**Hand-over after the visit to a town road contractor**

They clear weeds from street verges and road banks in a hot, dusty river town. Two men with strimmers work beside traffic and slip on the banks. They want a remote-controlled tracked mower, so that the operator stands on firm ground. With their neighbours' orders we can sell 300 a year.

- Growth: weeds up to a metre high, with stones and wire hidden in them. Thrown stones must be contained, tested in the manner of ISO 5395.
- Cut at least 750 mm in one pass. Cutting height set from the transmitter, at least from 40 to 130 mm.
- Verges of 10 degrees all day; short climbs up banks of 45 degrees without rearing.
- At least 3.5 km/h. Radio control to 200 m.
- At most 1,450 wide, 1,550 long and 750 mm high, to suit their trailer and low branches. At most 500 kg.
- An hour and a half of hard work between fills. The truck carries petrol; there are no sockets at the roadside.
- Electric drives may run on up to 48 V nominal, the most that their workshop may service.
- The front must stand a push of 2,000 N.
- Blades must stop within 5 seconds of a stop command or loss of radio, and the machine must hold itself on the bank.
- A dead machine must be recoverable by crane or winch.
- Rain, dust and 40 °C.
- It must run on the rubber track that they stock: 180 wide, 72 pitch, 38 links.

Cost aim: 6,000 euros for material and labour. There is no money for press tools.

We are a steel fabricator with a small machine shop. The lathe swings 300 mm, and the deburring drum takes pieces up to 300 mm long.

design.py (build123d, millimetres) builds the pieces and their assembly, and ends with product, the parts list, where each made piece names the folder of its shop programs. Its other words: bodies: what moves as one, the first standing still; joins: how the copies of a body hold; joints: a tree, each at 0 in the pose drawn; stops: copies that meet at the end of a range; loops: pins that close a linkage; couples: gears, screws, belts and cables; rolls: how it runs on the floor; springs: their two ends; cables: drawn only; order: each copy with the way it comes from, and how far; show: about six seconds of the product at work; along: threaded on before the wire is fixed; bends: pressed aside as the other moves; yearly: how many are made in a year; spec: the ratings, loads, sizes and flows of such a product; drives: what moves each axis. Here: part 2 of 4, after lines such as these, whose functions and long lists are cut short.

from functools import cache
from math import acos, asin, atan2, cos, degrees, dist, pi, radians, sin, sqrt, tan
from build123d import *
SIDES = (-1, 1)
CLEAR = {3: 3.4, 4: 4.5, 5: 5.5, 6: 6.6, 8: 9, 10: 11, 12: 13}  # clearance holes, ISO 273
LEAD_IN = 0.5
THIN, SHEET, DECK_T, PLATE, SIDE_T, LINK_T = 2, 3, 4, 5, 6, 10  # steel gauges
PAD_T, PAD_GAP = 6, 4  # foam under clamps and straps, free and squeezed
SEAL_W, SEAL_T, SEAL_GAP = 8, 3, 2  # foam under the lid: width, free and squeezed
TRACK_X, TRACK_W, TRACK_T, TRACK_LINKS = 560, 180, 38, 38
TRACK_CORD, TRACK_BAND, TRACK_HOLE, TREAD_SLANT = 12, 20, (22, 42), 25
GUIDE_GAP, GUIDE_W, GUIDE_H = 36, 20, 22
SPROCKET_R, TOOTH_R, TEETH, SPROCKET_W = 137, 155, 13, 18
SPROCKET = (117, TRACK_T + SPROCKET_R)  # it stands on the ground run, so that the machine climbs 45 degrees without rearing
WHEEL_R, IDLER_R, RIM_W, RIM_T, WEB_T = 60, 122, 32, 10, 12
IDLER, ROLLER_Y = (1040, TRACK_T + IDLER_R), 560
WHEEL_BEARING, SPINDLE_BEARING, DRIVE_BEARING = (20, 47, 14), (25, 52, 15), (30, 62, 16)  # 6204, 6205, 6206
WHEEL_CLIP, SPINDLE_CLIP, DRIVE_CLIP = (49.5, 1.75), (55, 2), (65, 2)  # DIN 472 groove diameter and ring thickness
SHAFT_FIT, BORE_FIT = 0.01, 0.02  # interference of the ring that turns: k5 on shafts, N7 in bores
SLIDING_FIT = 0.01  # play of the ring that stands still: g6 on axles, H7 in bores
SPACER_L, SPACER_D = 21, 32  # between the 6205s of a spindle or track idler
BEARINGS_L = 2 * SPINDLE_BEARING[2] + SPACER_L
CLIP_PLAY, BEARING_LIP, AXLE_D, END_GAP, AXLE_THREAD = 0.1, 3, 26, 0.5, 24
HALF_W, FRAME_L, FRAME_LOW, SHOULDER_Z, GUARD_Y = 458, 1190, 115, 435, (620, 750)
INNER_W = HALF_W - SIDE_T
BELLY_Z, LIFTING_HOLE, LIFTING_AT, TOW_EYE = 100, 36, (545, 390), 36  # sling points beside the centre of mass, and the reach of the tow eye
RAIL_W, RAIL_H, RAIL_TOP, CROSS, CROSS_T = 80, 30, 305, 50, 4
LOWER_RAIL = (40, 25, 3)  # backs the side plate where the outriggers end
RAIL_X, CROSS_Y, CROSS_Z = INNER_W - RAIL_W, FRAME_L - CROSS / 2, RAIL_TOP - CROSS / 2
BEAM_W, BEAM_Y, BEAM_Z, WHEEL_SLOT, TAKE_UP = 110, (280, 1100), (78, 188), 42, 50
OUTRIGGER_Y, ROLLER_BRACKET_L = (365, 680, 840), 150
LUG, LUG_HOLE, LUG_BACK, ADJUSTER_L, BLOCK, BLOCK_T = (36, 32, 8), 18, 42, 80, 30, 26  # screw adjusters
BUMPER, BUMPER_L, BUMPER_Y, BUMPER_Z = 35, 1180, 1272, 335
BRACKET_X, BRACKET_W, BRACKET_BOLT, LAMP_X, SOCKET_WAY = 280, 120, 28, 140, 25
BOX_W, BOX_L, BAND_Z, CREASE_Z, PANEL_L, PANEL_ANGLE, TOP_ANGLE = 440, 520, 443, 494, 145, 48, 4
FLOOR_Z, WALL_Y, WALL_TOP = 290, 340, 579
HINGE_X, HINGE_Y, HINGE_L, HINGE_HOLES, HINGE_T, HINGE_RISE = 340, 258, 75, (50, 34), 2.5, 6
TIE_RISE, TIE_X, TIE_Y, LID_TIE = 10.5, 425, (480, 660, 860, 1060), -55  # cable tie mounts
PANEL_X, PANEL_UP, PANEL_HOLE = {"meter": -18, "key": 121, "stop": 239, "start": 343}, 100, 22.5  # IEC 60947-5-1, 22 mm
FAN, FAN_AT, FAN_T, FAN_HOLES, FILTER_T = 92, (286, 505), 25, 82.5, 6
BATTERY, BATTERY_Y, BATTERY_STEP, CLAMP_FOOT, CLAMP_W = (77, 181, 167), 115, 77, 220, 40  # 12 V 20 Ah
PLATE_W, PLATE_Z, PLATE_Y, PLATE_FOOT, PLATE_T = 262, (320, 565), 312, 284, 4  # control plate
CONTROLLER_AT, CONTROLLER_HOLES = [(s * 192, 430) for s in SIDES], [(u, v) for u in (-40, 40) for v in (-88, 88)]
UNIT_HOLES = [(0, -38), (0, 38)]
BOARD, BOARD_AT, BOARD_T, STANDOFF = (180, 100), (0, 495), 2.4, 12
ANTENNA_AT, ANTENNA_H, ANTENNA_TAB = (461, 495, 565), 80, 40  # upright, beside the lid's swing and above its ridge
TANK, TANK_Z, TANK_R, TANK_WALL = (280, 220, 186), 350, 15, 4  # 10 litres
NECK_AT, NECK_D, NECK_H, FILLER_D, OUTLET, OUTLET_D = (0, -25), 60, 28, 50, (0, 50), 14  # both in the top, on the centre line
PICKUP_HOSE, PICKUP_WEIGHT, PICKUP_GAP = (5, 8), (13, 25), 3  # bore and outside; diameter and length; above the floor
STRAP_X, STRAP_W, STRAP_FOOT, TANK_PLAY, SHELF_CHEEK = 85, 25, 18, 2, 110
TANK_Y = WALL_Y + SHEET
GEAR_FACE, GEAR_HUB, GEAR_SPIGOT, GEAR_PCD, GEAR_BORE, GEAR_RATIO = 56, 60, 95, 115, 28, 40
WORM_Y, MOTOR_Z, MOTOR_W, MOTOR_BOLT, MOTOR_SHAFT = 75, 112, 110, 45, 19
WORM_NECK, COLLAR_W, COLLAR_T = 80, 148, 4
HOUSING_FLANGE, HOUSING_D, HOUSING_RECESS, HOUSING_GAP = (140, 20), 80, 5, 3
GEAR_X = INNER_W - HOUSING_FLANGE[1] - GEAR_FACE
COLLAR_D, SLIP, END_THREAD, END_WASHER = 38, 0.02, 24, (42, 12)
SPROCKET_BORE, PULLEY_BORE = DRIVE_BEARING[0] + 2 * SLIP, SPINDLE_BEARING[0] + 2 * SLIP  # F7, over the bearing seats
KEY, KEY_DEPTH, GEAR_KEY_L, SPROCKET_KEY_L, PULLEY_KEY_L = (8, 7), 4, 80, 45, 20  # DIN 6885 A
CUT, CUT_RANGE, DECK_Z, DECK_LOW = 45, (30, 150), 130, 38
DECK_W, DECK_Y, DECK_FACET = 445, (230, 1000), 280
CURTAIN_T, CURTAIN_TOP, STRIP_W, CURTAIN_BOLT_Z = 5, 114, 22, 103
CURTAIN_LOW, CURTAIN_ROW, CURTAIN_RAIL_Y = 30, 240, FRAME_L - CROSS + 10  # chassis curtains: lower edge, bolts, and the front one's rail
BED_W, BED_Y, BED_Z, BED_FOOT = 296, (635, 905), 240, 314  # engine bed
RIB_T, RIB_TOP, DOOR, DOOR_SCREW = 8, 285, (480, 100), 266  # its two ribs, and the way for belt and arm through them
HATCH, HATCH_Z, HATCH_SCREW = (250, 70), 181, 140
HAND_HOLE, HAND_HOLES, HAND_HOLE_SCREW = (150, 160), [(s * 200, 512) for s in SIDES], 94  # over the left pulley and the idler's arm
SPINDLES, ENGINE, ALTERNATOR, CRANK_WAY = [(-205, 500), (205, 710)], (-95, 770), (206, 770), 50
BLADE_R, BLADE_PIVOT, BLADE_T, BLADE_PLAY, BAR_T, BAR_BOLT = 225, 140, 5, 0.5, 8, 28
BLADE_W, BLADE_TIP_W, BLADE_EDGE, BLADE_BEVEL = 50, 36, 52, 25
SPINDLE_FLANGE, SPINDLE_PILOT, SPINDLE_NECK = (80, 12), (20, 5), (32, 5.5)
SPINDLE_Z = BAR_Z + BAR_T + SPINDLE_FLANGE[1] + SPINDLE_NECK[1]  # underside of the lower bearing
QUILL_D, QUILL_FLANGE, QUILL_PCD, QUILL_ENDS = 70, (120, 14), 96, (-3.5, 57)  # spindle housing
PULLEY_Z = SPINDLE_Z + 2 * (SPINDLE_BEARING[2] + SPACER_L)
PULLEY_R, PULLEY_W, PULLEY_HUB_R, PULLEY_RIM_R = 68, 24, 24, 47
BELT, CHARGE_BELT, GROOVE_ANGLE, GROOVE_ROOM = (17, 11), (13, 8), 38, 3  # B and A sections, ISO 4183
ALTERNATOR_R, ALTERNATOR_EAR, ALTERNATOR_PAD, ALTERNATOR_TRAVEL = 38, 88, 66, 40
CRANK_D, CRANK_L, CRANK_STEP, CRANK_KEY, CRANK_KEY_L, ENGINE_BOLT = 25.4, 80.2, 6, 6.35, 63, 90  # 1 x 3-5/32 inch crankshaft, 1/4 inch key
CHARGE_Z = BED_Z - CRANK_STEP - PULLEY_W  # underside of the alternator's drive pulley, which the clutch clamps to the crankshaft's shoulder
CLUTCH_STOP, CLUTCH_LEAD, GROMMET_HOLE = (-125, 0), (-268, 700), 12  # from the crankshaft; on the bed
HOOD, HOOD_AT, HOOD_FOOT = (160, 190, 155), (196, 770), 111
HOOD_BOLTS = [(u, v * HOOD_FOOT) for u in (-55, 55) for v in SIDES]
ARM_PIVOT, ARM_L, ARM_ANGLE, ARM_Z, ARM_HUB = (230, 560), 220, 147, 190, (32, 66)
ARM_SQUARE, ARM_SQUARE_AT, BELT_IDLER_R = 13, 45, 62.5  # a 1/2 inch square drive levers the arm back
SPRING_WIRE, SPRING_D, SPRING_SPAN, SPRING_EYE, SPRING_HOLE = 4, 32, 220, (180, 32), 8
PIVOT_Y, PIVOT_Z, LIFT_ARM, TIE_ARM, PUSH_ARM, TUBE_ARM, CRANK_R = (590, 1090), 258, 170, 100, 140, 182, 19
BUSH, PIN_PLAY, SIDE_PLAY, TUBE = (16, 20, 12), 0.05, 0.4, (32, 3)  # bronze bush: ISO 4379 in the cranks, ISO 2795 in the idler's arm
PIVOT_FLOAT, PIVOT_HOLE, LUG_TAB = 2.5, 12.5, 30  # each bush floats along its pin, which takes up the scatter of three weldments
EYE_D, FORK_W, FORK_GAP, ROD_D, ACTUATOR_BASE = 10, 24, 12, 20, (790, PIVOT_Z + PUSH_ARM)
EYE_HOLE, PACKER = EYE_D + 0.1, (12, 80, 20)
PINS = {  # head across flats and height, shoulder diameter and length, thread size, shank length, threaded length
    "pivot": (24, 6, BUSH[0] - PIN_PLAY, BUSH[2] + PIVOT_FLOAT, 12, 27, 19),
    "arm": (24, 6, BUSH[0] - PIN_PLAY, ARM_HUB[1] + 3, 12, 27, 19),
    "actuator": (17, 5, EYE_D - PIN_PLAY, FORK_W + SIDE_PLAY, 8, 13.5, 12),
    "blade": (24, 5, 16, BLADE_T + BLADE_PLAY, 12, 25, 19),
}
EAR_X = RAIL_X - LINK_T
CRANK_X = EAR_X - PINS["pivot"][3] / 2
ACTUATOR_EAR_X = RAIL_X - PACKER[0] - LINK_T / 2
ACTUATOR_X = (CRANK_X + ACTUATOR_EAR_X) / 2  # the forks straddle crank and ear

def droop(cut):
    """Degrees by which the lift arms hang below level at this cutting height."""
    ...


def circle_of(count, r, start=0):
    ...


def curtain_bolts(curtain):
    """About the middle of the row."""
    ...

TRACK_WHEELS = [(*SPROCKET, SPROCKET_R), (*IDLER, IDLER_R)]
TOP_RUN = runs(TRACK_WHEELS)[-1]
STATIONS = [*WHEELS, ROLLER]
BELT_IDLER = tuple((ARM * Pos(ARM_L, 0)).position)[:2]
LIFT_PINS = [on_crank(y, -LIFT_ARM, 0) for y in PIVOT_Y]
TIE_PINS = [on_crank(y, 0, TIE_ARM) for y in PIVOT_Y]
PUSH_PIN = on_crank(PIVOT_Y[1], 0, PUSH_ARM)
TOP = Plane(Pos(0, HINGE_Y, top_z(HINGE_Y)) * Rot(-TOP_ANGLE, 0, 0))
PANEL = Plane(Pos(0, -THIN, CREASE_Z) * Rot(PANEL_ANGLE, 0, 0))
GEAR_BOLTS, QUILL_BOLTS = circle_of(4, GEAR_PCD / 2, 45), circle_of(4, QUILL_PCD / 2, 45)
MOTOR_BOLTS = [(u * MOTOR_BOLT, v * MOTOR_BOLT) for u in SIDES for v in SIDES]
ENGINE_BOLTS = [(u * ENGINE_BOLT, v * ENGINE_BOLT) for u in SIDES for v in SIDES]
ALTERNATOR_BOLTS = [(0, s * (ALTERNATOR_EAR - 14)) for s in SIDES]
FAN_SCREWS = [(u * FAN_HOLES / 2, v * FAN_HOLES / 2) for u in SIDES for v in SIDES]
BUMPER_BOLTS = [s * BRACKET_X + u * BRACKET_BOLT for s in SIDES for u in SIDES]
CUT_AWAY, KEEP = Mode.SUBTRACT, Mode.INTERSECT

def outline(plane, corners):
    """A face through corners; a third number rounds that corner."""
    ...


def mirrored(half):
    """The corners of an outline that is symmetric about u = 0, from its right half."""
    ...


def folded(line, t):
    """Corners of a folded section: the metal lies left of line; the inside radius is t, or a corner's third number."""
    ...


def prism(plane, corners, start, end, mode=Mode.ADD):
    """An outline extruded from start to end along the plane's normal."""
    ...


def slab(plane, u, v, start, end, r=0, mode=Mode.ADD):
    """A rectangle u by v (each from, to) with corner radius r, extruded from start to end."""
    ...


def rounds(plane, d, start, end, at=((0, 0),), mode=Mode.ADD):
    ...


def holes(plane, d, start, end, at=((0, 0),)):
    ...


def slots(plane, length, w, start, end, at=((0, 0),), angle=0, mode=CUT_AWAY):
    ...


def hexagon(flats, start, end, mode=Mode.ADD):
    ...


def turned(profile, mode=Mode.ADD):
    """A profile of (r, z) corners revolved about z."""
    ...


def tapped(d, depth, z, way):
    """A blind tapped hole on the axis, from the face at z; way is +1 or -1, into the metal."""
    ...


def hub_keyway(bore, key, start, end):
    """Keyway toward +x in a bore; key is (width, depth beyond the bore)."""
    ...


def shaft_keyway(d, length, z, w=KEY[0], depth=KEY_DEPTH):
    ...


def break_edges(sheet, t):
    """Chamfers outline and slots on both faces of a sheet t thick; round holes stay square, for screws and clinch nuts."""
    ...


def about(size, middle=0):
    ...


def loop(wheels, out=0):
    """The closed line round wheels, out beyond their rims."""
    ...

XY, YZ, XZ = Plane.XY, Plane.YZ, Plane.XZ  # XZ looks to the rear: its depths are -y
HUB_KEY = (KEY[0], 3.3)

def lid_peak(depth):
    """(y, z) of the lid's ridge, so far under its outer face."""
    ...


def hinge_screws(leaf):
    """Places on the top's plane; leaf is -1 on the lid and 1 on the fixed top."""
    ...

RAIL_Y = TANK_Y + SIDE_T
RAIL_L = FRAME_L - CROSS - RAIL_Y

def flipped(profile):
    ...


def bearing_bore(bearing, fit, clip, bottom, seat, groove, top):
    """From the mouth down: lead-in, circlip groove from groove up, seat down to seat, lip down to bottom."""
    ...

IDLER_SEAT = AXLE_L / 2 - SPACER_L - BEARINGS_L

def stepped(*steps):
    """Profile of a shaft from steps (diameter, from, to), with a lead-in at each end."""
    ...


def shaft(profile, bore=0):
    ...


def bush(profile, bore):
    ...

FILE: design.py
@cache
def make_pulley_lid():
    with BuildPart() as p:
        slab(XY, about(HAND_HOLE[0] + 20), about(2 * HAND_HOLE_SCREW + 20), 0, THIN, 10)
        holes(XY, CLEAR[6], 0, THIN, [(0, s * HAND_HOLE_SCREW) for s in SIDES])
    return p.part


@cache
def make_inspection_plate():
    with BuildPart() as p:
        slab(XY, about(2 * HATCH_SCREW + 24), about(HATCH[1] + 24), 0, THIN, 5)
        holes(XY, CLEAR[6], 0, THIN, [(s * HATCH_SCREW, 0) for s in SIDES])
    return p.part


@cache
def make_belt_door():
    """Shuts the front of the engine bed."""
    with BuildPart() as p:
        slab(XY, about(2 * DOOR_SCREW + 24), (DECK_Z + 1 - HATCH_Z, BED_Z - HATCH_Z), 0, SHEET, 5)
        holes(XY, CLEAR[6], 0, SHEET, [(s * DOOR_SCREW, 0) for s in SIDES])
    return p.part


@cache
def make_alternator_hood():
    w, foot = HOOD[1] / 2 - THIN, HOOD_FOOT + 10
    with BuildPart() as p:
        prism(YZ, folded([(-foot, 0), (-w, 0), (-w, HOOD[2]), (w, HOOD[2]), (w, 0), (foot, 0)], THIN), *about(HOOD[0]))
        holes(XY, CLEAR[6], 0, THIN, HOOD_BOLTS)
        slots(XZ, 100, 8, -HOOD[1], HOOD[1], [(0, 50 + 20 * k) for k in range(5)])
    return p.part


# ---------------------------------------------------------------- Blade drive

QUILL_BORE = bearing_bore(SPINDLE_BEARING, SLIDING_FIT, SPINDLE_CLIP, QUILL_ENDS[0], 0, BEARINGS_L, QUILL_ENDS[1])
QUILL_FACE = DECK_Z - DECK_T - SPINDLE_Z


@cache
def make_spindle_housing():
    (low, top), (flange, t), r = QUILL_ENDS, QUILL_FLANGE, QUILL_D / 2
    with BuildPart() as p:
        turned([*QUILL_BORE, (r - 1, low), (r + 1, QUILL_FACE - t, 5), (flange / 2, QUILL_FACE - t), (flange / 2, QUILL_FACE), (r, QUILL_FACE), (r, top - 1), (r - 1, top)])
        holes(XY, 8, QUILL_FACE - t, QUILL_FACE, QUILL_BOLTS)  # tapped M8
    return p.part


# Along the spindle from the underside of its lower bearing
FLANGE_Z = (-SPINDLE_NECK[1] - SPINDLE_FLANGE[1], -SPINDLE_NECK[1])
SPINDLE_SHAFT = stepped((SPINDLE_PILOT[0], FLANGE_Z[0] - SPINDLE_PILOT[1], FLANGE_Z[0]), (SPINDLE_FLANGE[0], *FLANGE_Z), (SPINDLE_NECK[0], FLANGE_Z[1], 0),
                        (SPINDLE_BEARING[0] + SHAFT_FIT, 0, PULLEY_Z - SPINDLE_Z + PULLEY_W - END_GAP))
SPINDLE_KEY = (SPINDLE_BEARING[0], PULLEY_KEY_L, PULLEY_Z - SPINDLE_Z + PULLEY_KEY_L / 2 + 1)
BAR_BOLTS = [(s * BAR_BOLT, 0) for s in SIDES]
INNER_SPACER = stepped((SPACER_D, 0, SPACER_L)), SPINDLE_BEARING[0] + 0.2
OUTER_SPACER = stepped((SPINDLE_BEARING[1] - 0.2, 0, SPACER_L)), SPINDLE_BEARING[1] - 2 * BEARING_LIP


@cache
def make_spindle_shaft():
    with BuildPart() as p:
        shaft(SPINDLE_SHAFT)
        tapped(10, END_THREAD, SPINDLE_SHAFT[-1][1], -1)
        holes(XY, 10, *FLANGE_Z, BAR_BOLTS)  # tapped M10
        shaft_keyway(*SPINDLE_KEY)
    return p.part


@cache
def make_inner_spacer():
    return bush(*INNER_SPACER)


@cache
def make_outer_spacer():
    return bush(*OUTER_SPACER)


def vee(r, z, belt, room=GROOVE_ROOM):
    """Section of a V groove at height z in a rim of radius r, from below; with no room, that of its belt."""
    depth = belt[1] + room
    narrow = belt[0] / 2 - depth * tan(radians(GROOVE_ANGLE / 2))
    return [(r, z - belt[0] / 2), (r - depth, z - narrow), (r - depth, z + narrow), (r, z + belt[0] / 2)]


def pulley(bore, key, belt):
    r = bore / 2
    with BuildPart() as p:
        turned([(r, 0), *PULLEY_RECESS, (PULLEY_R, 0), *vee(PULLEY_R, PULLEY_W / 2, belt), (PULLEY_R, PULLEY_W), (r + LEAD_IN, PULLEY_W), (r, PULLEY_W - LEAD_IN)])
        hub_keyway(bore, key, 0, PULLEY_W)
    return p.part


# Cast-in recess in the underside, down to a web
PULLEY_RECESS = [(PULLEY_HUB_R - 1, 0), (PULLEY_HUB_R + 1, PULLEY_W - WEB_T, 4), (PULLEY_RIM_R - 1, PULLEY_W - WEB_T, 4), (PULLEY_RIM_R + 1, 0)]
CRANK_BORE, CRANK_KEYWAY = CRANK_D + SLIP, (CRANK_KEY, 3)
SPINDLE_PULLEY, ENGINE_PULLEY = (PULLEY_BORE, HUB_KEY, BELT), (CRANK_BORE, CRANK_KEYWAY, CHARGE_BELT)


@cache
def make_spindle_pulley():
    return pulley(*SPINDLE_PULLEY)


@cache
def make_engine_pulley():
    """Drives the alternator, whether the blades turn or not."""
    return pulley(*ENGINE_PULLEY)


BELT_Z = PULLEY_Z + PULLEY_W / 2


@cache
def make_idler_arm():
    """Passes over the belt; the idler hangs under its end."""
    r, (eye, side) = ARM_HUB[0] / 2 + LINK_T + 1, SPRING_EYE
    with BuildPart() as p:
        prism(XY, [(-r, -r, r - 2), (ARM_L + 18, -18, 16), (ARM_L + 18, 18, 16), (eye + 22, 18, 5), (eye + 12, side + 14, 10), (eye - 12, side + 14, 10),
                   (eye - 25, 20, 10), (-r, r, r - 2)], 0, LINK_T)
        holes(XY, ARM_HUB[0] + 0.3, 0, LINK_T)
        holes(XY, PIVOT_HOLE, 0, LINK_T, [(ARM_L, 0)])
        holes(XY, SPRING_HOLE, 0, LINK_T, [SPRING_EYE])
        slab(XY, about(ARM_SQUARE, ARM_SQUARE_AT), about(ARM_SQUARE), 0, LINK_T, 1, CUT_AWAY)
    return p.part


@cache
def make_arm_hub():
    return ring(BUSH[1], *ARM_HUB)


@cache
def make_arm_pin():
    return shoulder_pin("arm")


@cache
def make_spring_ear():
    return ear((-45, 14), ARM_Z + LINK_T / 2 - DECK_Z, 14, SPRING_HOLE)


@cache
def make_blade_bar(brushed=True):
    with BuildPart() as p:
        with BuildSketch():
            with BuildLine():
                Polyline(mirrored([(30, -36), (BLADE_PIVOT, -22), (BLADE_PIVOT, 22), (30, 36)]), close=True)
            make_face()
            with Locations((-BLADE_PIVOT, 0), (BLADE_PIVOT, 0)):
                Circle(22)
        extrude(amount=BAR_T)
        holes(XY, SPINDLE_PILOT[0] + 0.2, 0, BAR_T)
        holes(XY, CLEAR[10], 0, BAR_T, BAR_BOLTS)
        holes(XY, 12.5, 0, BAR_T, [(s * BLADE_PIVOT, 0) for s in SIDES])
        if brushed:
            break_edges(p, BAR_T)
    return p.part


BLADE_L = BLADE_R - BLADE_PIVOT
BLADE_HEEL = BLADE_L - BLADE_EDGE


def blade_blank():
    w, tip = BLADE_W / 2, BLADE_TIP_W / 2
    with BuildPart() as p:
        prism(XY, [(-w, -w, w - 1), (BLADE_HEEL - 8, -w), (BLADE_HEEL, -tip), (BLADE_L, -tip), (BLADE_L, tip, 3), (w, w), (-w, w, w - 1)], 0, BLADE_T)
        holes(XY, PINS["blade"][2] + 0.5, 0, BLADE_T)
    return p.part


@cache
def make_swing_blade():
    """Pivots at the origin; the edge that leads, turning clockwise from above, is ground."""
    blank, edge, land = blade_blank(), -BLADE_TIP_W / 2, BLADE_T / tan(radians(BLADE_BEVEL))
    with BuildPart() as p:
        add(blank)
        prism(YZ, [(edge, 0), (edge + land, BLADE_T), (edge, BLADE_T)], BLADE_HEEL, BLADE_L, CUT_AWAY)
    return p.part


# ---------------------------------------------------------------- Deck lift

def pin_profile(kind):
    """Below the head, which bears at z = 0."""
    _, _, shoulder, seat, d, shank, _ = PINS[kind]
    return [(d / 2 - 1, -seat - shank), (d / 2, 1 - seat - shank), (d / 2, -seat), (shoulder / 2, -seat), (shoulder / 2, 0)]


def shoulder_pin(kind):
    with BuildPart() as p:
        hexagon(PINS[kind][0], 0, PINS[kind][1])
        shaft(pin_profile(kind))
    return p.part


@cache
def make_pivot_pin():
    return shoulder_pin("pivot")


@cache
def make_actuator_pin():
    return shoulder_pin("actuator")


@cache
def make_blade_bolt():
    return shoulder_pin("blade")


BUSH_SEATS = [(0, 0), (-LIFT_ARM, 0), (0, TIE_ARM)]


def bell_crank(height):
    r = CRANK_R
    prism(YZ, [(r, -r, r), (r, height + r, r - 1), (-r, height + r, r - 1), (-r, r + 8, 20), (-LIFT_ARM - r, r - 1, r - 2), (-LIFT_ARM - r, -r, r - 2)], *about(LINK_T))
    holes(YZ, BUSH[1], *about(LINK_T), BUSH_SEATS)


@cache
def make_rear_crank():
    with BuildPart() as p:
        bell_crank(TIE_ARM)
    return p.part


@cache
def make_front_crank():
    with BuildPart() as p:
        bell_crank(TUBE_ARM)
        rounds(YZ, TUBE[0] + 2 * LINK_T + 2, *about(LINK_T), [(0, TUBE_ARM)])
        holes(YZ, TUBE[0] + 0.3, *about(LINK_T), [(0, TUBE_ARM)])
        holes(YZ, EYE_HOLE, *about(LINK_T), [(0, PUSH_ARM)])
    return p.part


TUBE_L = 2 * CRANK_X + LINK_T


@cache
def make_cross_tube():
    with BuildPart() as p:
        rounds(YZ, TUBE[0], *about(TUBE_L))
        holes(YZ, TUBE[0] - 2 * TUBE[1], *about(TUBE_L))
    return p.part


@cache
def make_tie_rod(brushed=True):
    span = PIVOT_Y[1] - PIVOT_Y[0]
    with BuildPart() as p:
        slots(YZ, span + 26, 26, *about(LINK_T), mode=Mode.ADD)
        holes(YZ, PIVOT_HOLE, *about(LINK_T), [(s * span / 2, 0) for s in SIDES])
        if brushed:
            break_edges(p, LINK_T)
    return p.part


def ear(base, height, r, hole, tab=0):
    """A plate with its hole at the origin and its foot, base (from, to), height below; a negative height hangs it."""
    way = 1 if height > 0 else -1
    with BuildPart() as p:
        prism(YZ, [(base[0], -height), (base[1], -height), (r, way * r, r - 3), (-r, way * r, r - 3)], *about(LINK_T))
        if tab:
            slab(YZ, about(tab), (-height - DECK_T, -height), *about(LINK_T))
        holes(YZ, hole, *about(LINK_T))
    return p.part


@cache
def make_pivot_ear():
    return ear(about(70), PIVOT_Z - RAIL_TOP + 6, 18, PIVOT_HOLE)


@cache
def make_deck_lug():
    return ear(about(80), LIFT_PINS[0][1] - DECK_Z, 18, PIVOT_HOLE, LUG_TAB)


@cache
def make_actuator_ear():
    return ear((14 - PACKER[1], 14), ACTUATOR_BASE[1] - RAIL_TOP + RAIL_H - 4, 14, EYE_HOLE)


@cache
def make_tow_eye():
    """For a winch, a lashing or the third leg of a sling."""
    return ear(about(CROSS - 6), TOW_EYE, 24, 26)


@cache
def make_ear_packer():
    """Flat bar that sets the actuator's ear off the rail's side wall, into the plane of the crank."""
    with BuildPart() as p:
        slab(XZ, about(PACKER[0]), about(PACKER[2]), *about(PACKER[1]))
    return p.part


# ---------------------------------------------------------------- Bought: tracks and belts

@cache
def make_track():
    """Endless rubber track with staggered chevron lugs, a hole between each two steel links, and guide lugs inside."""
    cord = loop(TRACK_WHEELS, TRACK_CORD)
    pitch, first = cord.length / TRACK_LINKS, (pi - TOP_RUN) * (SPROCKET_R + TRACK_CORD)

    def stations(phase):
        shares = [(first + (k + phase) * pitch) / cord.length % 1 for k in range(TRACK_LINKS)]
        return [Plane((0, (cord @ s).X, (cord @ s).Y), (1, 0, 0), (0, (cord % s).Y, -(cord % s).X)).location for s in shares]

    def band(out, mode):
        extrude(YZ * Face(loop(TRACK_WHEELS, out)), TRACK_W / 2, both=True, mode=mode)

    inner, outer = TRACK_HOLE[0] / 2 + 2, TRACK_W / 2 + 2
    rise = (outer - inner) * tan(radians(TREAD_SLANT)) / 2
    treads, guides = {}, {}
    for s in SIDES:
        treads[s] = loft([outline(XY.offset(z), [(s * inner, -rise - w), (s * outer, rise - w), (s * outer, rise + w), (s * inner, w - rise)])
                          for z, w in ((0, 20), (TRACK_T - TRACK_CORD + 2, 11))])
        guides[s] = loft([outline(XY.offset(z), [(s * GUIDE_GAP / 2, -w), (s * (GUIDE_GAP / 2 + t), -w), (s * (GUIDE_GAP / 2 + t), w), (s * GUIDE_GAP / 2, w)])
                          for z, w, t in ((4 - TRACK_CORD, 15, GUIDE_W), (-TRACK_CORD - GUIDE_H, 8, GUIDE_W / 2))])
    with BuildPart() as p:
        band(TRACK_BAND, Mode.ADD)
        add([at * treads[s] for s in SIDES for at in stations(0.5 + s / 4)])
        band(TRACK_T, KEEP)
        band(0, CUT_AWAY)
        add([at * guides[s] for s in SIDES for at in stations(0.5)])
        with Locations(*stations(0)):
            Box(*TRACK_HOLE, 2 * TRACK_BAND, mode=CUT_AWAY)
    return p.part


def v_belt(wheels, section):
    """wheels give the line of the belt's back."""
    line = loop(wheels)
    across = Plane(line @ 0, ((line % 0).Y, -(line % 0).X, 0), -(line % 0))
    with BuildPart() as p:
        sweep(outline(across, vee(0, 0, section, 0)), line)
    return p.part


@cache
def make_blade_belt():
    return v_belt([(*SPINDLES[0], PULLEY_R), (*SPINDLES[1], PULLEY_R), (*BELT_IDLER, -BELT_IDLER_R), (*ENGINE, PULLEY_R)], BELT)


@cache
def make_alternator_belt():
    return v_belt([(*ENGINE, PULLEY_R), (*ALTERNATOR, ALTERNATOR_R)], CHARGE_BELT)


# ---------------------------------------------------------------- Bought: drives

WORM, GAP = XY.shift_origin((0, WORM_Y, 0)), 0.2


@cache
def make_gearbox():
    with BuildPart() as p:
        slab(YZ, (-86, 119), (-86, 86), -45, 45, 25)
        rounds(YZ, HOUSING_FLANGE[0], -GEAR_FACE, GEAR_FACE)
        rounds(YZ, GEAR_SPIGOT - SLIP, -GEAR_FACE - 3, GEAR_FACE + 3)
        rounds(WORM, WORM_NECK, 80, MOTOR_Z)
        slab(WORM, about(MOTOR_W), about(MOTOR_W), MOTOR_Z - 14, MOTOR_Z, 8)
        for x in (-27, -9, 9, 27):  # cooling fins
            slab(YZ, (-90, -80), (-60, 60), *about(8, x))
        holes(YZ, 45 + GAP, -GEAR_HUB, GEAR_HUB)
        holes(YZ, 112, -16, 16)
        holes(WORM, 40 + GAP, -70, MOTOR_Z)
        holes(WORM, WORM_NECK - 10, MOTOR_Z - 4, MOTOR_Z)
        for s in SIDES:
            holes(YZ, 8, *about(18, s * (GEAR_FACE - 9)), GEAR_BOLTS)
    return p.part


@cache
def make_worm_wheel():
    with BuildPart() as p:
        rounds(XY, 45, -GEAR_HUB, GEAR_HUB)
        rounds(XY, 109, -14, 14)
        holes(XY, GEAR_BORE, -GEAR_HUB, GEAR_HUB)
        chamfer(p.edges().filter_by(GeomType.CIRCLE).group_by(SortBy.RADIUS)[0], 1)
        hub_keyway(GEAR_BORE, HUB_KEY, -GEAR_HUB, GEAR_HUB)
    return p.part


@cache
def make_worm():
    with BuildPart() as p:
        rounds(XY, 40, -69, MOTOR_Z - 6)
        holes(XY, MOTOR_SHAFT, MOTOR_Z - 46, MOTOR_Z)
        hub_keyway(MOTOR_SHAFT, (6, 2.8), MOTOR_Z - 46, MOTOR_Z)
    return p.part


@cache
def make_motor():
    with BuildPart() as p:
        slab(XY, about(MOTOR_W), about(MOTOR_W), 0, 10, 8)
        turned([(0, -3), (35 - SLIP, -3), (35 - SLIP, 10), (52, 10), (52, 175, 4), (45, 175), (45, 215, 4), (0, 215)])  # the brake is on top
        slab(XY, about(60), about(60), 215, 240, 5)  # terminal box
        turned([(0, -3), (MOTOR_SHAFT / 2 + GAP, -3), (MOTOR_SHAFT / 2 + GAP, 24), (31, 24), (31, 166), (0, 166)], CUT_AWAY)
        rounds(XY, 13, 10, 18, MOTOR_BOLTS)
    return p.part


@cache
def make_motor_rotor():
    with BuildPart() as p:
        rounds(XY, MOTOR_SHAFT, -43, 25)
        rounds(XY, 61, 25, 165)
        slots(YZ, 32, 6, 0, MOTOR_SHAFT / 2 + 2.5, [(0, -24)], 90, Mode.ADD)
    return p.part


ENGINE_FOOT, ALTERNATOR_FOOT = 45, 22
SHROUD_TOP = 265  # above the engine's mounting face
CRANK_KEY_Z = CRANK_KEY_L / 2 + 4 - CRANK_L
# Up from the underside of the clutch's pulley: the hub's foot, the friction face, the hub's top
CLUTCH_FOOT, CLUTCH_FACE, CLUTCH_H, CLUTCH_HUB_R = BED_Z - CRANK_L - END_GAP - PULLEY_Z, 36, CHARGE_Z - PULLEY_Z, 22


@cache
def make_engine_block():
    """608 cc vertical-shaft single, from its mounting face; the cylinder points forward."""
    with BuildPart() as p:
        slab(XY, about(220), about(220), 0, ENGINE_FOOT, 20)
        turned([(0, 45), (108, 45), (116, 110, 60), (105, 170), (0, 170)])
        slab(XZ, about(90), (55, 160), -205, -90, 20)
        for k in range(7):  # cooling fins
            slab(XZ, about(135), (48, 168), *about(5, -122 - 12 * k), 15)
        slab(XZ, about(110), (55, 160), -242, -205, 25)  # rocker cover
        rounds(XY, 66, 60, 170, [(-128, -45)])  # starter
        rounds(XZ, 6, 70, 91, [(-128, 100)])  # its terminal
        rounds(XZ, 6, 75, 122, [(-75, 70)])  # earth stud
        rounds(YZ, 44, -135, -40, [(165, 120)])  # carburettor
        slab(YZ, (20, 70), (110, 160), -140, -90, 10)  # pulse fuel pump
        rounds(YZ, 8, -158, -140, [(45, 125)])  # its inlet
        slab(XZ, about(30, -60), (110, 130), 80, 128, 3)  # socket for ignition and oil switch
        rounds(YZ, 76, 90, 160, [(-30, 85)])  # oil filter
        holes(XY, 35 + GAP, 0, 170)
        holes(XY, CLEAR[10], 0, ENGINE_FOOT, ENGINE_BOLTS)
    return p.part


@cache
def make_engine_shroud():
    with BuildPart() as p:
        with BuildSketch(XY.offset(170)):
            Circle(168)
            with Locations((0, 105)):
                RectangleRounded(190, 210, 45)
        extrude(amount=SHROUD_TOP - 170)
        fillet(p.edges().group_by(Axis.Z)[-1], 30)
        rounds(XY, 230, SHROUD_TOP, SHROUD_TOP + 12)
        slab(XY, (-205, -100), (110, 215), 143, 245, 20)  # air cleaner
        holes(XY, 204, SHROUD_TOP - 10, SHROUD_TOP + 12)
        holes(XY, 240, 170, SHROUD_TOP - 15)
        holes(XY, 190, SHROUD_TOP - 15, SHROUD_TOP - 10)
    return p.part


@cache
def make_silencer():
    with BuildPart() as p:
        slab(XZ, (100, 190), (48, 160), -235, -110, 35)
        fillet(p.edges().filter_by(XZ), 8)
        rounds(YZ, 32, 55, 110, [(223, 105)])
        rounds(XZ, 30, -255, -230, [(145, 78)])
        holes(XZ, 26, -255, -150, [(145, 78)])
    return p.part


@cache
def make_crankshaft():
    with BuildPart() as p:
        rounds(XY, CRANK_D, -CRANK_L, -CRANK_STEP)
        rounds(XY, 35, -CRANK_STEP, SHROUD_TOP)
        rounds(XY, 200, 185, 210)  # flywheel
        turned([(0, SHROUD_TOP), (100, SHROUD_TOP), (100, SHROUD_TOP + 8), (60, SHROUD_TOP + 15), (0, SHROUD_TOP + 15)])  # flywheel screen
        for x, y in circle_of(18, 72):
            slots(XY, 44, 9, SHROUD_TOP, SHROUD_TOP + 15, [(x, y)], degrees(atan2(y, x)))
        holes(XY, 11.1, -CRANK_L, 30 - CRANK_L)  # 7/16-20 UNF
        shaft_keyway(CRANK_D, CRANK_KEY_L, CRANK_KEY_Z, CRANK_KEY, 3.6)
    return p.part


@cache
def make_clutch_rotor():
    """Keyed to the crankshaft."""
    r, hub = CRANK_BORE / 2, CLUTCH_HUB_R
    with BuildPart() as p:
        turned([(r, CLUTCH_FOOT), (hub, CLUTCH_FOOT), (hub, CLUTCH_FACE), (64, CLUTCH_FACE), (64, CLUTCH_FACE + 8), (hub, CLUTCH_FACE + 8), (hub, CLUTCH_H - 3),
                (hub + 2, CLUTCH_H - 3), (hub + 2, CLUTCH_H), (r + LEAD_IN, CLUTCH_H), (r, CLUTCH_H - LEAD_IN)])
        hub_keyway(CRANK_BORE, CRANK_KEYWAY, CLUTCH_FOOT, CLUTCH_H)
    return p.part


@cache
def make_clutch_pulley():
    bore = CLUTCH_HUB_R + GAP
    with BuildPart() as p:
        turned([(bore, CLUTCH_FOOT + 1), (34, CLUTCH_FOOT + 1), (36, 0), (PULLEY_R, 0), *vee(PULLEY_R, PULLEY_W / 2, BELT), (PULLEY_R, PULLEY_W), (40, PULLEY_W),
                (40, PULLEY_W + 5), (64, PULLEY_W + 5), (64, CLUTCH_FACE), (bore, CLUTCH_FACE)])
    return p.part


@cache
def make_clutch_field():
    """Coil and brake shoe; the slot in its tab takes the stop bolt."""
    bore, under, top = CLUTCH_HUB_R + GAP, CLUTCH_FACE + 8 + GAP, CLUTCH_H - 1
    with BuildPart() as p:
        turned([(bore, under), (67, under), (67, PULLEY_W + 4), (56, PULLEY_W + 4), (56, PULLEY_W + 1), (70, PULLEY_W + 1), (70, top, 4), (bore, top)])
        holes(XY, 2 * bore + 8, CLUTCH_H - 3 - GAP, top)
        slab(XY, (CLUTCH_STOP[0] - 16, -40), about(30), top - 4, top, 8)
        slots(XY, 16, CLEAR[8], top - 4, top, [CLUTCH_STOP])
    return p.part


IDLER_FOOT, IDLER_CORE = -6, 11  # the hub of the belt's idler: its end from the belt's middle, and its radius


@cache
def make_belt_idler():
    """Flat and flanged, about the middle of the belt."""
    face = [(IDLER_CORE + GAP, 6), (24, 6), (24, 2), (BELT_IDLER_R - 2, 2), (BELT_IDLER_R - 2, 13), (BELT_IDLER_R + 6, 14), (BELT_IDLER_R + 6, 12), (BELT_IDLER_R, 11)]
    with BuildPart() as p:
        turned(face + flipped(face))
    return p.part


@cache
def make_belt_idler_hub():
    """The bearing's inner ring with its stand-off."""
    return ring(12, 2 * IDLER_CORE, ARM_Z - BELT_Z - IDLER_FOOT)


@cache
def make_idler_spring():
    r, wire = (SPRING_D - SPRING_WIRE) / 2, SPRING_WIRE / 2
    seat = sqrt((r - wire) ** 2 - (LINK_T / 2) ** 2) + SPRING_HOLE / 2
    with BuildPart() as p:
        rounds(XZ, SPRING_D, seat - SPRING_SPAN, -seat)
        holes(XZ, SPRING_D - 2 * SPRING_WIRE, seat - SPRING_SPAN, -seat)
        for y, away, normal in ((seat, -1, (0, 0, 1)), (SPRING_SPAN - seat, 1, (1, 0, 0))):
            hook = Plane((0, y, 0), (0, away, 0), normal)
            with BuildSketch(Plane(hook.from_local_coords((0, -r, 0)), z_dir=hook.x_dir)) as section:
                Circle(wire - 0.05)
            revolve(section.sketch, Axis(hook.origin, hook.z_dir), 140)
    return p.part


@cache
def make_alternator():
    with BuildPart() as p:
        turned([(0, 0), (58, 0), (63, 25), (63, 115), (55, 145, 10), (0, 145)])
        slab(XY, about(30), about(2 * ALTERNATOR_EAR), 0, ALTERNATOR_FOOT, 8)
        slab(XY, (-ALTERNATOR_PAD, 0), about(24), 0, 30, 3)  # the tensioning screw bears here
        for x, y in circle_of(16, 63, 11):  # cooling slots
            holes(XY, 10, 35, 105, [(x, y)])
        rounds(YZ, 8, 50, 76, [(s * 16, 125) for s in SIDES])  # output studs
        holes(XY, 17 + GAP, 0, 20)
        holes(XY, 91, 20, 110)
        holes(XY, CLEAR[8], 0, ALTERNATOR_FOOT, ALTERNATOR_BOLTS)
    return p.part

@cache
def make_alternator_rotor():
    """With its pulley."""
    z = CHARGE_Z + PULLEY_W / 2 - BED_Z
    with BuildPart() as p:
        turned([(0, z - 10), (ALTERNATOR_R, z - 10), *vee(ALTERNATOR_R, z, CHARGE_BELT), (ALTERNATOR_R, z + 10), (8.5, z + 10), (8.5, 21), (45, 21), (45, 109), (0, 109)])
        hexagon(24, z - 18, z - 10)
    return p.part


def fork(way, depth):
    """A clevis about the origin; its bridge lies depth along y, way being +1 or -1."""
    slots(YZ, depth + 21, 22, *about(FORK_W), [(way * (depth - 1) / 2, 0)], mode=Mode.ADD)
    slab(YZ, about(2 * depth), about(22), *about(FORK_GAP), mode=CUT_AWAY)
    holes(YZ, EYE_D, *about(FORK_W))


@cache
def make_actuator():
    """From the base fork along y; the motor lies above the tube."""
    with BuildPart() as p:
        fork(1, 20)
        slab(XZ, about(42), (-20, 64), -55, -22, 18)
        slab(XZ, about(34), about(36), -205, -55, 10)
        rounds(XZ, 40, -140, -55, [(0, 42)])
        holes(XZ, ROD_D + GAP, -205, -60)
    return p.part


@cache
def make_actuator_rod():
    """From its fork."""
    with BuildPart() as p:
        fork(-1, 27)
        rounds(XZ, ROD_D, 30, 180)
    return p.part


# ---------------------------------------------------------------- Bought: electrics and fittings

POST_X, POST_Y, POST_H, TAP_L, TAP_H, LAMP_THREAD = 22, 72, 10, 34, 18, 16
STUDS = {  # depth of the case, and its terminals
    "Motor controller": (50, [(-36, -60), (36, -60), (-30, 20), (0, 40), (30, 60)]),  # plus, minus, three phases
    "Contactor": (60, [(-14, 0), (14, 0)]),
    "Converter": (32, [(-24, 15), (24, 15), (-24, -15), (24, -15)]),  # 48 V in, 13.8 V out
    "Starter solenoid": (55, [(0, 14), (0, -14)]),
    "Blade fuses": (30, [(-8, 18), (-8, -18), (8, 18), (8, -18)]),  # 12 V in and out, 48 V in and out
    "Fuse box": (30, [(0, 20), (0, -20)]),
}


@cache
def make_battery():
    with BuildPart() as p:
        slab(XY, about(BATTERY[0]), about(BATTERY[1]), 0, BATTERY[2], 4)
        rounds(XY, 12, BATTERY[2], BATTERY[2] + POST_H, [(s * POST_X, POST_Y) for s in SIDES])
    return p.part


def unit(w, h, screws, depth, studs=(), r=4):
    """A case on a flange that is screwed to the control plate, with terminal studs on its face."""
    with BuildPart() as p:
        slab(XY, about(w), about(2 * max(v for _, v in screws) + 12), 0, SHEET, 4)
        slab(XY, about(w), about(h), SHEET, depth, r)
        if studs:
            rounds(XY, 8, depth, depth + POST_H, studs)
        holes(XY, CLEAR[4], 0, SHEET, screws)
    return p.part


@cache
def make_motor_controller():
    return unit(110, 160, CONTROLLER_HOLES, *STUDS["Motor controller"])


@cache
def make_contactor():
    return unit(56, 60, UNIT_HOLES, *STUDS["Contactor"], 20)


@cache
def make_converter():
    return unit(74, 62, UNIT_HOLES, *STUDS["Converter"])


@cache
def make_starter_solenoid():
    return unit(46, 54, UNIT_HOLES, *STUDS["Starter solenoid"], 20)


@cache
def make_fuse_box():
    return unit(34, 62, UNIT_HOLES, *STUDS["Fuse box"])


@cache
def make_blade_fuses():
    return unit(32, 62, UNIT_HOLES, *STUDS["Blade fuses"])


@cache
def make_receiver():
    return unit(32, 56, UNIT_HOLES, 16)


@cache
def make_fan():
    with BuildPart() as p:
        slab(XY, about(FAN), about(FAN), 0, FAN_T, 5)
        holes(XY, FAN - 4, 0, FAN_T)
        rounds(XY, 34, 0, FAN_T)
        for x, y in circle_of(7, 30):
            slots(XY, 34, 7, 4, FAN_T - 4, [(x, y)], degrees(atan2(y, x)) + 15, Mode.ADD)
        holes(XY, CLEAR[4], 0, FAN_T, FAN_SCREWS)
    return p.part


@cache
def make_fan_filter():
    """A mat in a frame, which keeps spray and clippings out of the box."""
    with BuildPart() as p:
        slab(XY, about(FAN + 4), about(FAN + 4), 0, FILTER_T, 5)
        holes(XY, FAN - 4, FILTER_T - 2, FILTER_T)
        holes(XY, CLEAR[4], 0, FILTER_T, FAN_SCREWS)
    return p.part


def panel_unit(w, h, r, knob=None):
    """A bezel on the panel, a 22 mm threaded barrel through it, and a knob (width, height, rise)."""
    with BuildPart() as p:
        slab(XY, about(w), about(h), 0, 5, r)
        rounds(XY, 22, -40, 0)
        if knob:
            slab(XY, about(knob[0]), about(knob[1]), 5, knob[2], min(knob[:2]) / 2 - 0.5)
            fillet(p.edges().group_by(Axis.Z)[-1], 2)
    return p.part


@cache
def make_voltmeter():
    return panel_unit(48, 30, 2)


@cache
def make_key_switch():
    return panel_unit(44, 44, 3, (26, 8, 16))


@cache
def make_stop_button():
    return panel_unit(28, 28, 13.5, (30, 30, 18))


@cache
def make_start_button():
    return panel_unit(28, 28, 13.5, (22, 22, 10))


@cache
def make_lamp():
    """It tilts in its stirrup, and shines along z, under the bumper."""
    with BuildPart() as p:
        prism(XZ, folded([(-50, 50), (-50, SHEET), (50, SHEET), (50, 50)][::-1], SHEET), -12, 12)
        rounds(XY, 20, 0, LAMP_THREAD)
        slab(XY, about(100), about(52), 22, 62, 10)
        slab(XY, about(88), about(40), 59, 62, 6, CUT_AWAY)
        rounds(YZ, 12, -58, 58, [(0, 40)])
        holes(XY, 8, 0, LAMP_THREAD)
    return p.part


@cache
def make_antenna():
    with BuildPart() as p:
        turned([(0, -16), (6, -16), (6, 0), (14, 0), (13, 8, 3), (1.5, 10), (1.5, ANTENNA_H), (0, ANTENNA_H)])
    return p.part


def hinge_leaf(side):
    """side is 1 on the fixed top, whose leaf has the outer knuckles and the pin, and -1 on the lid."""
    half, middle, axis = HINGE_L / 2, HINGE_L / 6, [(0, HINGE_RISE)]
    with BuildPart() as p:
        slab(XY, (-half, half), sorted((side * 6.5, side * (HINGE_HOLES[1] / 2 + 9))), 0, HINGE_T)
        for ends in [(-half, -middle - GAP), (middle + GAP, half)] if side > 0 else [(-middle, middle)]:
            slab(XY, ends, sorted((0, side * 7)), 0, HINGE_T)
            rounds(YZ, 11, *ends, axis)
        if side > 0:
            rounds(YZ, 6, -half, half, axis)
        else:
            holes(YZ, 6.1, -half, half, axis)
        holes(XY, CLEAR[5], 0, HINGE_T, [(u * HINGE_HOLES[0] / 2, side * HINGE_HOLES[1] / 2) for u in SIDES])
    return p.part


@cache
def make_fixed_leaf():
    return hinge_leaf(1)


@cache
def make_lid_leaf():
    return hinge_leaf(-1)


def foam(w, length):
    """At its free thickness."""
    with BuildPart() as p:
        slab(XY, about(w), about(length), 0, PAD_T)
    return p.part


@cache
def make_battery_pad():
    return foam(5 * BATTERY_STEP - 10, CLAMP_W)


@cache
def make_end_pad():
    return foam(CLAMP_W, BATTERY[2] - 40)


@cache
def make_tank_pad():
    return foam(STRAP_W, TANK[1] - 2 * TANK_R - 10)


@cache
def make_side_seal():
    """Follows the lid's inside over a side of the box, at its free thickness."""
    line = [tuple(TOP.from_local_coords((0, -2, -THIN)))[1:], lid_peak(THIN), tuple(PANEL.from_local_coords((0, 6, -THIN)))[1:]]
    with BuildPart() as p:
        prism(YZ, folded(line, SEAL_T), *about(SEAL_W))
    return p.part


@cache
def make_gutter_seal():
    """At its free thickness."""
    with BuildPart() as p:
        slab(XY, about(2 * (BOX_W - SEAL_W)), about(SEAL_W), -SEAL_T, 0)
    return p.part


@cache
def make_tie_mount():
    """With its cable tie; cables run along y."""
    with BuildPart() as p:
        slab(XY, about(19), about(19), 0, 3.5, 2)
        rounds(XZ, 15.5, *about(5), [(0, TIE_RISE)])
        holes(XZ, 13, *about(5), [(0, TIE_RISE)])
    return p.part


@cache
def make_deck_plug():
    r = CRANK_WAY / 2
    with BuildPart() as p:
        turned([(0, -3), (r + 5, -3), (r + 5, 0), (r + 0.3, 0), (r + 0.3, DECK_T), (r + 1.5, DECK_T), (r - 1, DECK_T + 3), (r - 5, DECK_T + 3), (r - 5, 0), (0, 0)])
    return p.part


@cache
def make_grommet():
    r = GROMMET_HOLE / 2
    with BuildPart() as p:
        turned([(3, 2), (r + 3, 2), (r + 3, 0), (r + 0.2, 0), (r + 0.2, -PLATE), (r + 1, -PLATE), (r - 1, -PLATE - 2), (3, -PLATE - 2)])
    return p.part


@cache
def make_filler_neck():
    """Spin welded into the tank."""
    r, bore = NECK_D / 2, FILLER_D / 2 - SHEET
    with BuildPart() as p:
        turned([(bore, -TANK_WALL), (FILLER_D / 2, -TANK_WALL), (FILLER_D / 2, 0), (r + 4, 0), (r + 4, 5), (r, 5), (r, NECK_H), (bore, NECK_H)])
    return p.part


@cache
def make_tank_cap():
    with BuildPart() as p:
        turned([(NECK_D / 2, -20), (NECK_D / 2 + 5, -20), (NECK_D / 2 + 5, 6, 4), (0, 6), (0, 0), (NECK_D / 2, 0)])
        holes(XY, 8, -16, 6, circle_of(12, NECK_D / 2 + 7.5))
    return p.part


@cache
def make_fuel_outlet():
    """Elbow tap in its rubber bush, which the hole squeezes by 14% and whose lip lies under the wall."""
    r, stub = OUTLET_D / 2 + 0.5, PICKUP_HOSE[0] / 2
    with BuildPart() as p:
        turned([(0, -20), (stub, -20), (stub, -9), (r - 1, -9), (r + 0.7, -TANK_WALL - 0.5), (r, -TANK_WALL - 0.5), (r, 0), (11, 0), (11, 3), (7, 3), (7, TAP_H + 8), (0, TAP_H + 8)])
        rounds(YZ, 8, -TAP_L, 0, [(0, TAP_H)])
        slab(XY, (-5, 20), about(4), TAP_H + 8, TAP_H + 16, 1.5)  # handle
        holes(XY, 3.5, -20, TAP_H)
        holes(YZ, 5, -TAP_L, 2, [(0, TAP_H)])
    return p.part


PICKUP_Z = TANK_WALL + PICKUP_GAP + PICKUP_WEIGHT[1]  # the hose's lower end, above the shelf


@cache
def make_pickup_hose():
    """Hangs plumb, so that its end stays under the fuel on any slope."""
    return ring(*PICKUP_HOSE, TANK[2] - 10 - PICKUP_Z)


@cache
def make_pickup_weight():
    """With the strainer."""
    with BuildPart() as p:
        turned([(0, -PICKUP_WEIGHT[1]), (PICKUP_WEIGHT[0] / 2, -PICKUP_WEIGHT[1], 3), (PICKUP_WEIGHT[0] / 2, 0, 1), (PICKUP_HOSE[0] / 2, 0), (PICKUP_HOSE[0] / 2, 10), (0, 10)])
        holes(XY, 3.5, -PICKUP_WEIGHT[1], 10)
    return p.part


@cache
def make_round_plug():
    """Rubber, 0.6 over the tube's bore."""
    grip = TUBE[0] / 2 - TUBE[1] + 0.3
    with BuildPart() as p:
        turned([(0, -12), (grip - 1, -12), (grip, -10), (grip, 0), (TUBE[0] / 2, 0), (TUBE[0] / 2, 3, 2), (0, 3)])
    return p.part


@cache
def make_tube_plug():
    with BuildPart() as p:
        slab(XY, about(BUMPER), about(BUMPER), 0, 5, 2 * THIN)
        slab(XY, about(BUMPER - 2 * THIN), about(BUMPER - 2 * THIN), -15, 0, THIN)
    return p.part


# ---------------------------------------------------------------- Standard parts

# Across flats, height of head, of nut and of lock nut
HEX = {4: (7, 2.8, 3.2, 5), 6: (10, 4, 5.2, 7), 8: (13, 5.3, 6.8, 9.2), 10: (16, 6.4, 8.4, 11.4), 11.1: (16, 7), 12: (18, 7.5, 10.8, 14.4)}
WASHERS = {8: (8.4, 16, 1.6), 10: (10.5, 20, 2), 12: (13, 24, 2.5)}


def chamfered_hexagon(flats, height):
    r, edge = flats / sqrt(3), flats * 0.06
    hexagon(flats, 0, height)
    turned([(0, 0), (flats / 2, 0), (r + 0.01, edge), (r + 0.01, height - edge), (flats / 2, height), (0, height)], KEEP)


@cache
def bolt(d, length):
    with BuildPart() as p:
        chamfered_hexagon(*HEX[d][:2])
        rounds(XY, d, -length, 0)
    return p.part


@cache
def cup_square_bolt(d, length):
    with BuildPart() as p:
        turned([(0, -length), (d / 2, -length), (d / 2, 0), (1.1 * d, 0), (1.1 * d, 1), (0.6 * d, d / 2, d / 2), (0, d / 2)])
        slab(XY, about(d + 0.4), about(d + 0.4), -3, 0)
    return p.part


@cache
def button_screw(d, length):
    r, height = {3: 2.85, 4: 3.8, 5: 4.75, 6: 5.25}[d], 0.55 * d
    with BuildPart() as p:
        turned([(0, -length), (d / 2, -length), (d / 2, 0), (r, 0), (r, 0.15 * height), (0.7 * r, 0.8 * height), (0.4 * r, height), (0, height)])
        hexagon(0.62 * d, 0.3 * height, height, CUT_AWAY)
    return p.part


@cache
def nut(d, lock=True):
    flats, _, height, top = HEX[d]
    with BuildPart() as p:
        chamfered_hexagon(flats, height)
        if lock:
            turned([(0, height), (0.47 * flats, height), (0.4 * flats, top), (0, top)])
        holes(XY, d, 0, 2 * d)
    return p.part


@cache
def thin_nut(d, flats, height):
    with BuildPart() as p:
        chamfered_hexagon(flats, height)
        holes(XY, d, 0, height)
    return p.part


@cache
def ring(bore, outside, width):
    with BuildPart() as p:
        rounds(XY, outside, 0, width)
        holes(XY, bore, 0, width)
    return p.part


@cache
def inner_ring(bearing):
    r, width = bearing[0] / 2, bearing[2]
    with BuildPart() as p:
        turned([(r, 0, 1), (r + 4.3, 0), (r + 4.3, width), (r, width, 1)])
    return p.part


@cache
def outer_ring(bearing):
    """With balls and seals."""
    inside, r, width = (bearing[0] + GAP) / 2 + 4.3, bearing[1] / 2, bearing[2]
    with BuildPart() as p:
        turned([(inside, 0.5), (r - 4, 0.5), (r - 4, 0), (r, 0, 1), (r, width, 1), (r - 4, width), (r - 4, width - 0.5), (inside, width - 0.5)])
    return p.part


@cache
def circlip(groove, t):
    with BuildPart() as p:
        rounds(XY, groove, 0, t)
        holes(XY, groove - 8, 0, t)
        slab(XY, (0, groove), about(12), 0, t, mode=CUT_AWAY)
    return p.part


@cache
def key(w, h, length):
    """Lies along z and rises along x from its seat."""
    with BuildPart() as p:
        slots(YZ, length, w, 0, h, angle=90, mode=Mode.ADD)
    return p.part


@cache
def clinch_nut(d):
    shank, body, height = {5: (6.4, 8.7, 2), 6: (8.7, 11, 4)}[d]
    with BuildPart() as p:
        turned([(d / 2, -0.9), (shank / 2, -0.9), (shank / 2, 0), (body / 2, 0), (body / 2, height), (d / 2, height)])
    return p.part


@cache
def gland():
    with BuildPart() as p:
        turned([(5, -8), (8, -8), (8, 0), (7.6, 0), (7.6, 5.5), (10.6, 5.5), (10.6, 20), (7.6, 25), (5, 25)])
        hexagon(19, 0, 3.5)
        holes(XY, 10, -8, 25)
    return p.part


# ---------------------------------------------------------------- Where each copy stands: left side first

UP, DOWN, AHEAD, BACK = (0, 0, 1), (0, 0, -1), (0, 1, 0), (0, -1, 0)


def out(s):
    return s, 0, 0


def facing(way, x, y, z):
    """A piece's z axis points that way; across the machine its x axis points back, along it y points up."""
    return Plane((x, y, z), BACK if way[0] else (-way[1] or 1, 0, 0), way).location


def lifted(z):
    return Pos(0, 0, z)


def on_shaft(at, d, z, depth=KEY_DEPTH):
    return at * Pos(d / 2 - depth, 0, z)


def adjuster(tip, back, up):
    """A tensioning screw's tip; back runs to its head and up away from the face that its lug is welded to."""
    return Plane(tip, Vector(up).cross(Vector(back)), back).location


FLIP = Rot(180, 0, 0)
TILT = Rot(droop(CUT), 0, 0)
AIM = Rot(degrees(atan2(PUSH_PIN[1] - ACTUATOR_BASE[1], PUSH_PIN[0] - ACTUATOR_BASE[0])), 0, 0)
DRIVES = [facing(out(s), s * GEAR_X, *SPROCKET) for s in SIDES]
MOTORS = [Pos(s * GEAR_X, SPROCKET[0] + WORM_Y, SPROCKET[1] + MOTOR_Z) * Rot(0, 0, -90 * s) for s in SIDES]
WHEEL_HUBS = [facing(out(s), s * TRACK_X, *station) for s in SIDES for station in STATIONS]
IDLER_HUBS = [facing(out(s), s * TRACK_X, *IDLER) for s in SIDES]
BEAM_FACES = [lifted(BEAM_W / 2), FLIP * lifted(BEAM_W / 2)]
QUILLS = [Pos(*at, SPINDLE_Z) for at in SPINDLES]
ROTORS = [at * Rot(0, 0, 90) for at in QUILLS]
BLADES = [at * Rot(0, 0, turn) * Pos(BLADE_PIVOT, 0, CUT - SPINDLE_Z) for at in ROTORS for turn in (0, 180)]
CRANKCASE, DYNAMO, CLUTCH, HOOD_BASE = Pos(*ENGINE, BED_Z), Pos(*ALTERNATOR, BED_Z), Pos(*ENGINE, PULLEY_Z), Pos(*HOOD_AT, BED_Z)
ARM_FOOT, ARM_END = Pos(*ARM_PIVOT, DECK_Z + WASHERS[12][2]), Pos(*BELT_IDLER, ARM_Z + LINK_T)
ARM_HUB_AT = Pos(*ARM_PIVOT, ARM_Z + LINK_T - ARM_HUB[1])
ADJUSTERS = [adjuster((s * TRACK_X + f * (BEAM_W / 2 + LUG_HOLE), IDLER[0] - BLOCK / 2, IDLER[1]), BACK, out(f)) for s in SIDES for f in (s, -s)] + [
    adjuster((ALTERNATOR[0] - ALTERNATOR_PAD, ALTERNATOR[1], BED_Z + LUG_HOLE), out(-1), UP)]
# On each side: rear and front pivot on the frame, on the deck's lugs, and on the tie rod
PIVOTS = [facing(out(s * head), s * (CRANK_X + head * PINS["pivot"][3] / 2), *at)
          for s in SIDES for head, places in ((-1, [(y, PIVOT_Z) for y in PIVOT_Y]), (1, LIFT_PINS), (-1, TIE_PINS)) for at in places]
EYES = [facing(out(s), s * (ACTUATOR_X + FORK_W / 2), *at) for s in SIDES for at in (ACTUATOR_BASE, PUSH_PIN)]
FLAPS = {"rear": facing(BACK, 0, DECK_Y[0], CURTAIN_BOLT_Z), "front": facing(AHEAD, 0, DECK_Y[1], CURTAIN_BOLT_Z)}
HANGERS = [facing(BACK, 0, 0, CURTAIN_ROW), facing(AHEAD, 0, CURTAIN_RAIL_Y + SHEET, CURTAIN_ROW)]  # of the chassis curtains: skirt and rail
FANS = [facing(out(-s), s * (BOX_W - THIN), *FAN_AT) for s in SIDES]
TANK_AT = Pos(0, TANK_Y + TANK[1] / 2, TANK_Z)
LAMPS = [facing(AHEAD, s * LAMP_X, FRAME_L, CROSS_Z) for s in SIDES]
BOARD_Y = PLATE_Y + PLATE_T - STANDOFF
KNOBS = {name: PANEL.location * Pos(x, PANEL_UP) for name, x in PANEL_X.items()}
LID_TIES = {name: TOP.location * Pos(x, LID_TIE, -THIN) * FLIP for name, x in PANEL_X.items()}
HINGE_SCREWS = [TOP.location * Pos(*at) for leaf in SIDES for at in hinge_screws(leaf)]

AT = {
    "Side plate": [Pos(s * (HALF_W - SIDE_T / 2), 0, 0) for s in SIDES],
    "Rail": [Pos(s * (RAIL_X + RAIL_W / 2), RAIL_Y + RAIL_L / 2, RAIL_TOP - RAIL_H / 2) for s in SIDES],
    "Cross member": [Pos(0, CROSS_Y, CROSS_Z)],
    "Lower rail": [Pos(s * (INNER_W - LOWER_RAIL[0] / 2), RAIL_Y + RAIL_L / 2, RAIL_TOP - RAIL_H - LOWER_RAIL[1] / 2) for s in SIDES],
    "Rail gusset": [Pos(s * INNER_W, TANK_Y + SIDE_T / 2, 0) * Rot(0, 0, 90 - 90 * s) for s in SIDES],
    "Tow eye": [Pos(0, FRAME_L + TOW_EYE, CROSS_Z) * Rot(-90, 0, 0)],
    "Track beam": [Pos(s * TRACK_X, 0, 0) for s in SIDES],
    "Outrigger": [Pos(s * HALF_W, y, 0) * Rot(0, 0, 90 - 90 * s) for s in SIDES for y in OUTRIGGER_Y],
    "Roller bracket": [Pos(s * TRACK_X, ROLLER_Y, 0) for s in SIDES],
    "Pivot ear": [Pos(s * (EAR_X + LINK_T / 2), y, PIVOT_Z) for s in SIDES for y in PIVOT_Y],
    "Ear packer": [Pos(s * (RAIL_X - PACKER[0] / 2), ACTUATOR_BASE[0] + 14 - PACKER[1] / 2, RAIL_TOP - RAIL_H / 2) for s in SIDES],
    "Actuator ear": [Pos(s * ACTUATOR_EAR_X, *ACTUATOR_BASE) for s in SIDES],
    "Gutter": [TOP.location],
    "Battery tray": [Pos(0, BATTERY_Y, FLOOR_Z + SHEET)],
    "Bumper": [Pos(0, BUMPER_Y + BUMPER / 2, BUMPER_Z + BUMPER / 2)],
    "Bumper bracket": [Pos(s * BRACKET_X, 0, 0) for s in SIDES],
    "Tube plug": [facing(out(s), s * BUMPER_L / 2, BUMPER_Y + BUMPER / 2, BUMPER_Z + BUMPER / 2) for s in SIDES],
    "Bumper bolt": [facing(AHEAD, x, FRAME_L + PLATE, CROSS_Z) for x in BUMPER_BOLTS],
    "Bumper nut": [facing(BACK, x, FRAME_L - CROSS_T, CROSS_Z) for x in BUMPER_BOLTS],
    "Lamp": LAMPS,
    "Lamp bolt": [at * FLIP * lifted(CROSS_T) for at in LAMPS],
    "Curtain rail": [Location()],
    "Chassis curtain": HANGERS,
    "Chassis strip": [at * lifted(CURTAIN_T) for at in HANGERS],
    "Chassis curtain bolt": [at * Pos(x, v, CURTAIN_T + SHEET) for at in HANGERS for x, v in curtain_bolts("chassis")],
    "Chassis curtain nut": [at * Pos(x, v, -SHEET) * FLIP for at in HANGERS for x, v in curtain_bolts("chassis")],

    "Track": [Pos(s * TRACK_X, 0, 0) for s in SIDES],
    "Road wheel": WHEEL_HUBS,
    "Idler": IDLER_HUBS,
    "Axle": WHEEL_HUBS,
    "Axle sleeve": [at * lifted(WHEEL_BEARING[2]) for at in WHEEL_HUBS],
    "Wheel bearing inner": (wheel_bearings := [at * lifted(z) for at in WHEEL_HUBS for z in (-WHEEL_BEARING[2], 0)]),
    "Wheel bearing outer": wheel_bearings,
    "Wheel circlip": [at * lifted(WHEEL_BEARING[2]) for at in WHEEL_HUBS],
    "Idler axle": IDLER_HUBS,
    "Idler bearing inner": (idler_bearings := [at * lifted(IDLER_SEAT + z) for at in IDLER_HUBS for z in (0, SPINDLE_BEARING[2] + SPACER_L)]),
    "Idler bearing outer": idler_bearings,
    "Idler circlip": [at * lifted(IDLER_SEAT + BEARINGS_L) for at in IDLER_HUBS],
    "Axle washer": (axle_washers := [at * face for at in WHEEL_HUBS for face in BEAM_FACES]),
    "Axle bolt": [at * lifted(WASHERS[12][2]) for at in axle_washers],
    "Adjuster block": (blocks := [at * face for at in IDLER_HUBS for face in BEAM_FACES]),
    "Idler bolt": [at * lifted(BLOCK_T) for at in blocks],
    "Adjuster lug": [at * lifted(LUG_BACK) for at in ADJUSTERS],
    "Adjuster screw": [at * lifted(ADJUSTER_L) for at in ADJUSTERS],
    "Lock nut": [at * lifted(LUG_BACK + LUG[2] / 2) for at in ADJUSTERS],
    "Thrust nut": [at * lifted(LUG_BACK - LUG[2] / 2) * FLIP for at in ADJUSTERS],

    "Gearbox": [Pos(s * GEAR_X, *SPROCKET) for s in SIDES],
    "Worm wheel": DRIVES,
    "Worm": [at * lifted(-MOTOR_Z) for at in MOTORS],
    "Motor": MOTORS,
    "Motor rotor": MOTORS,
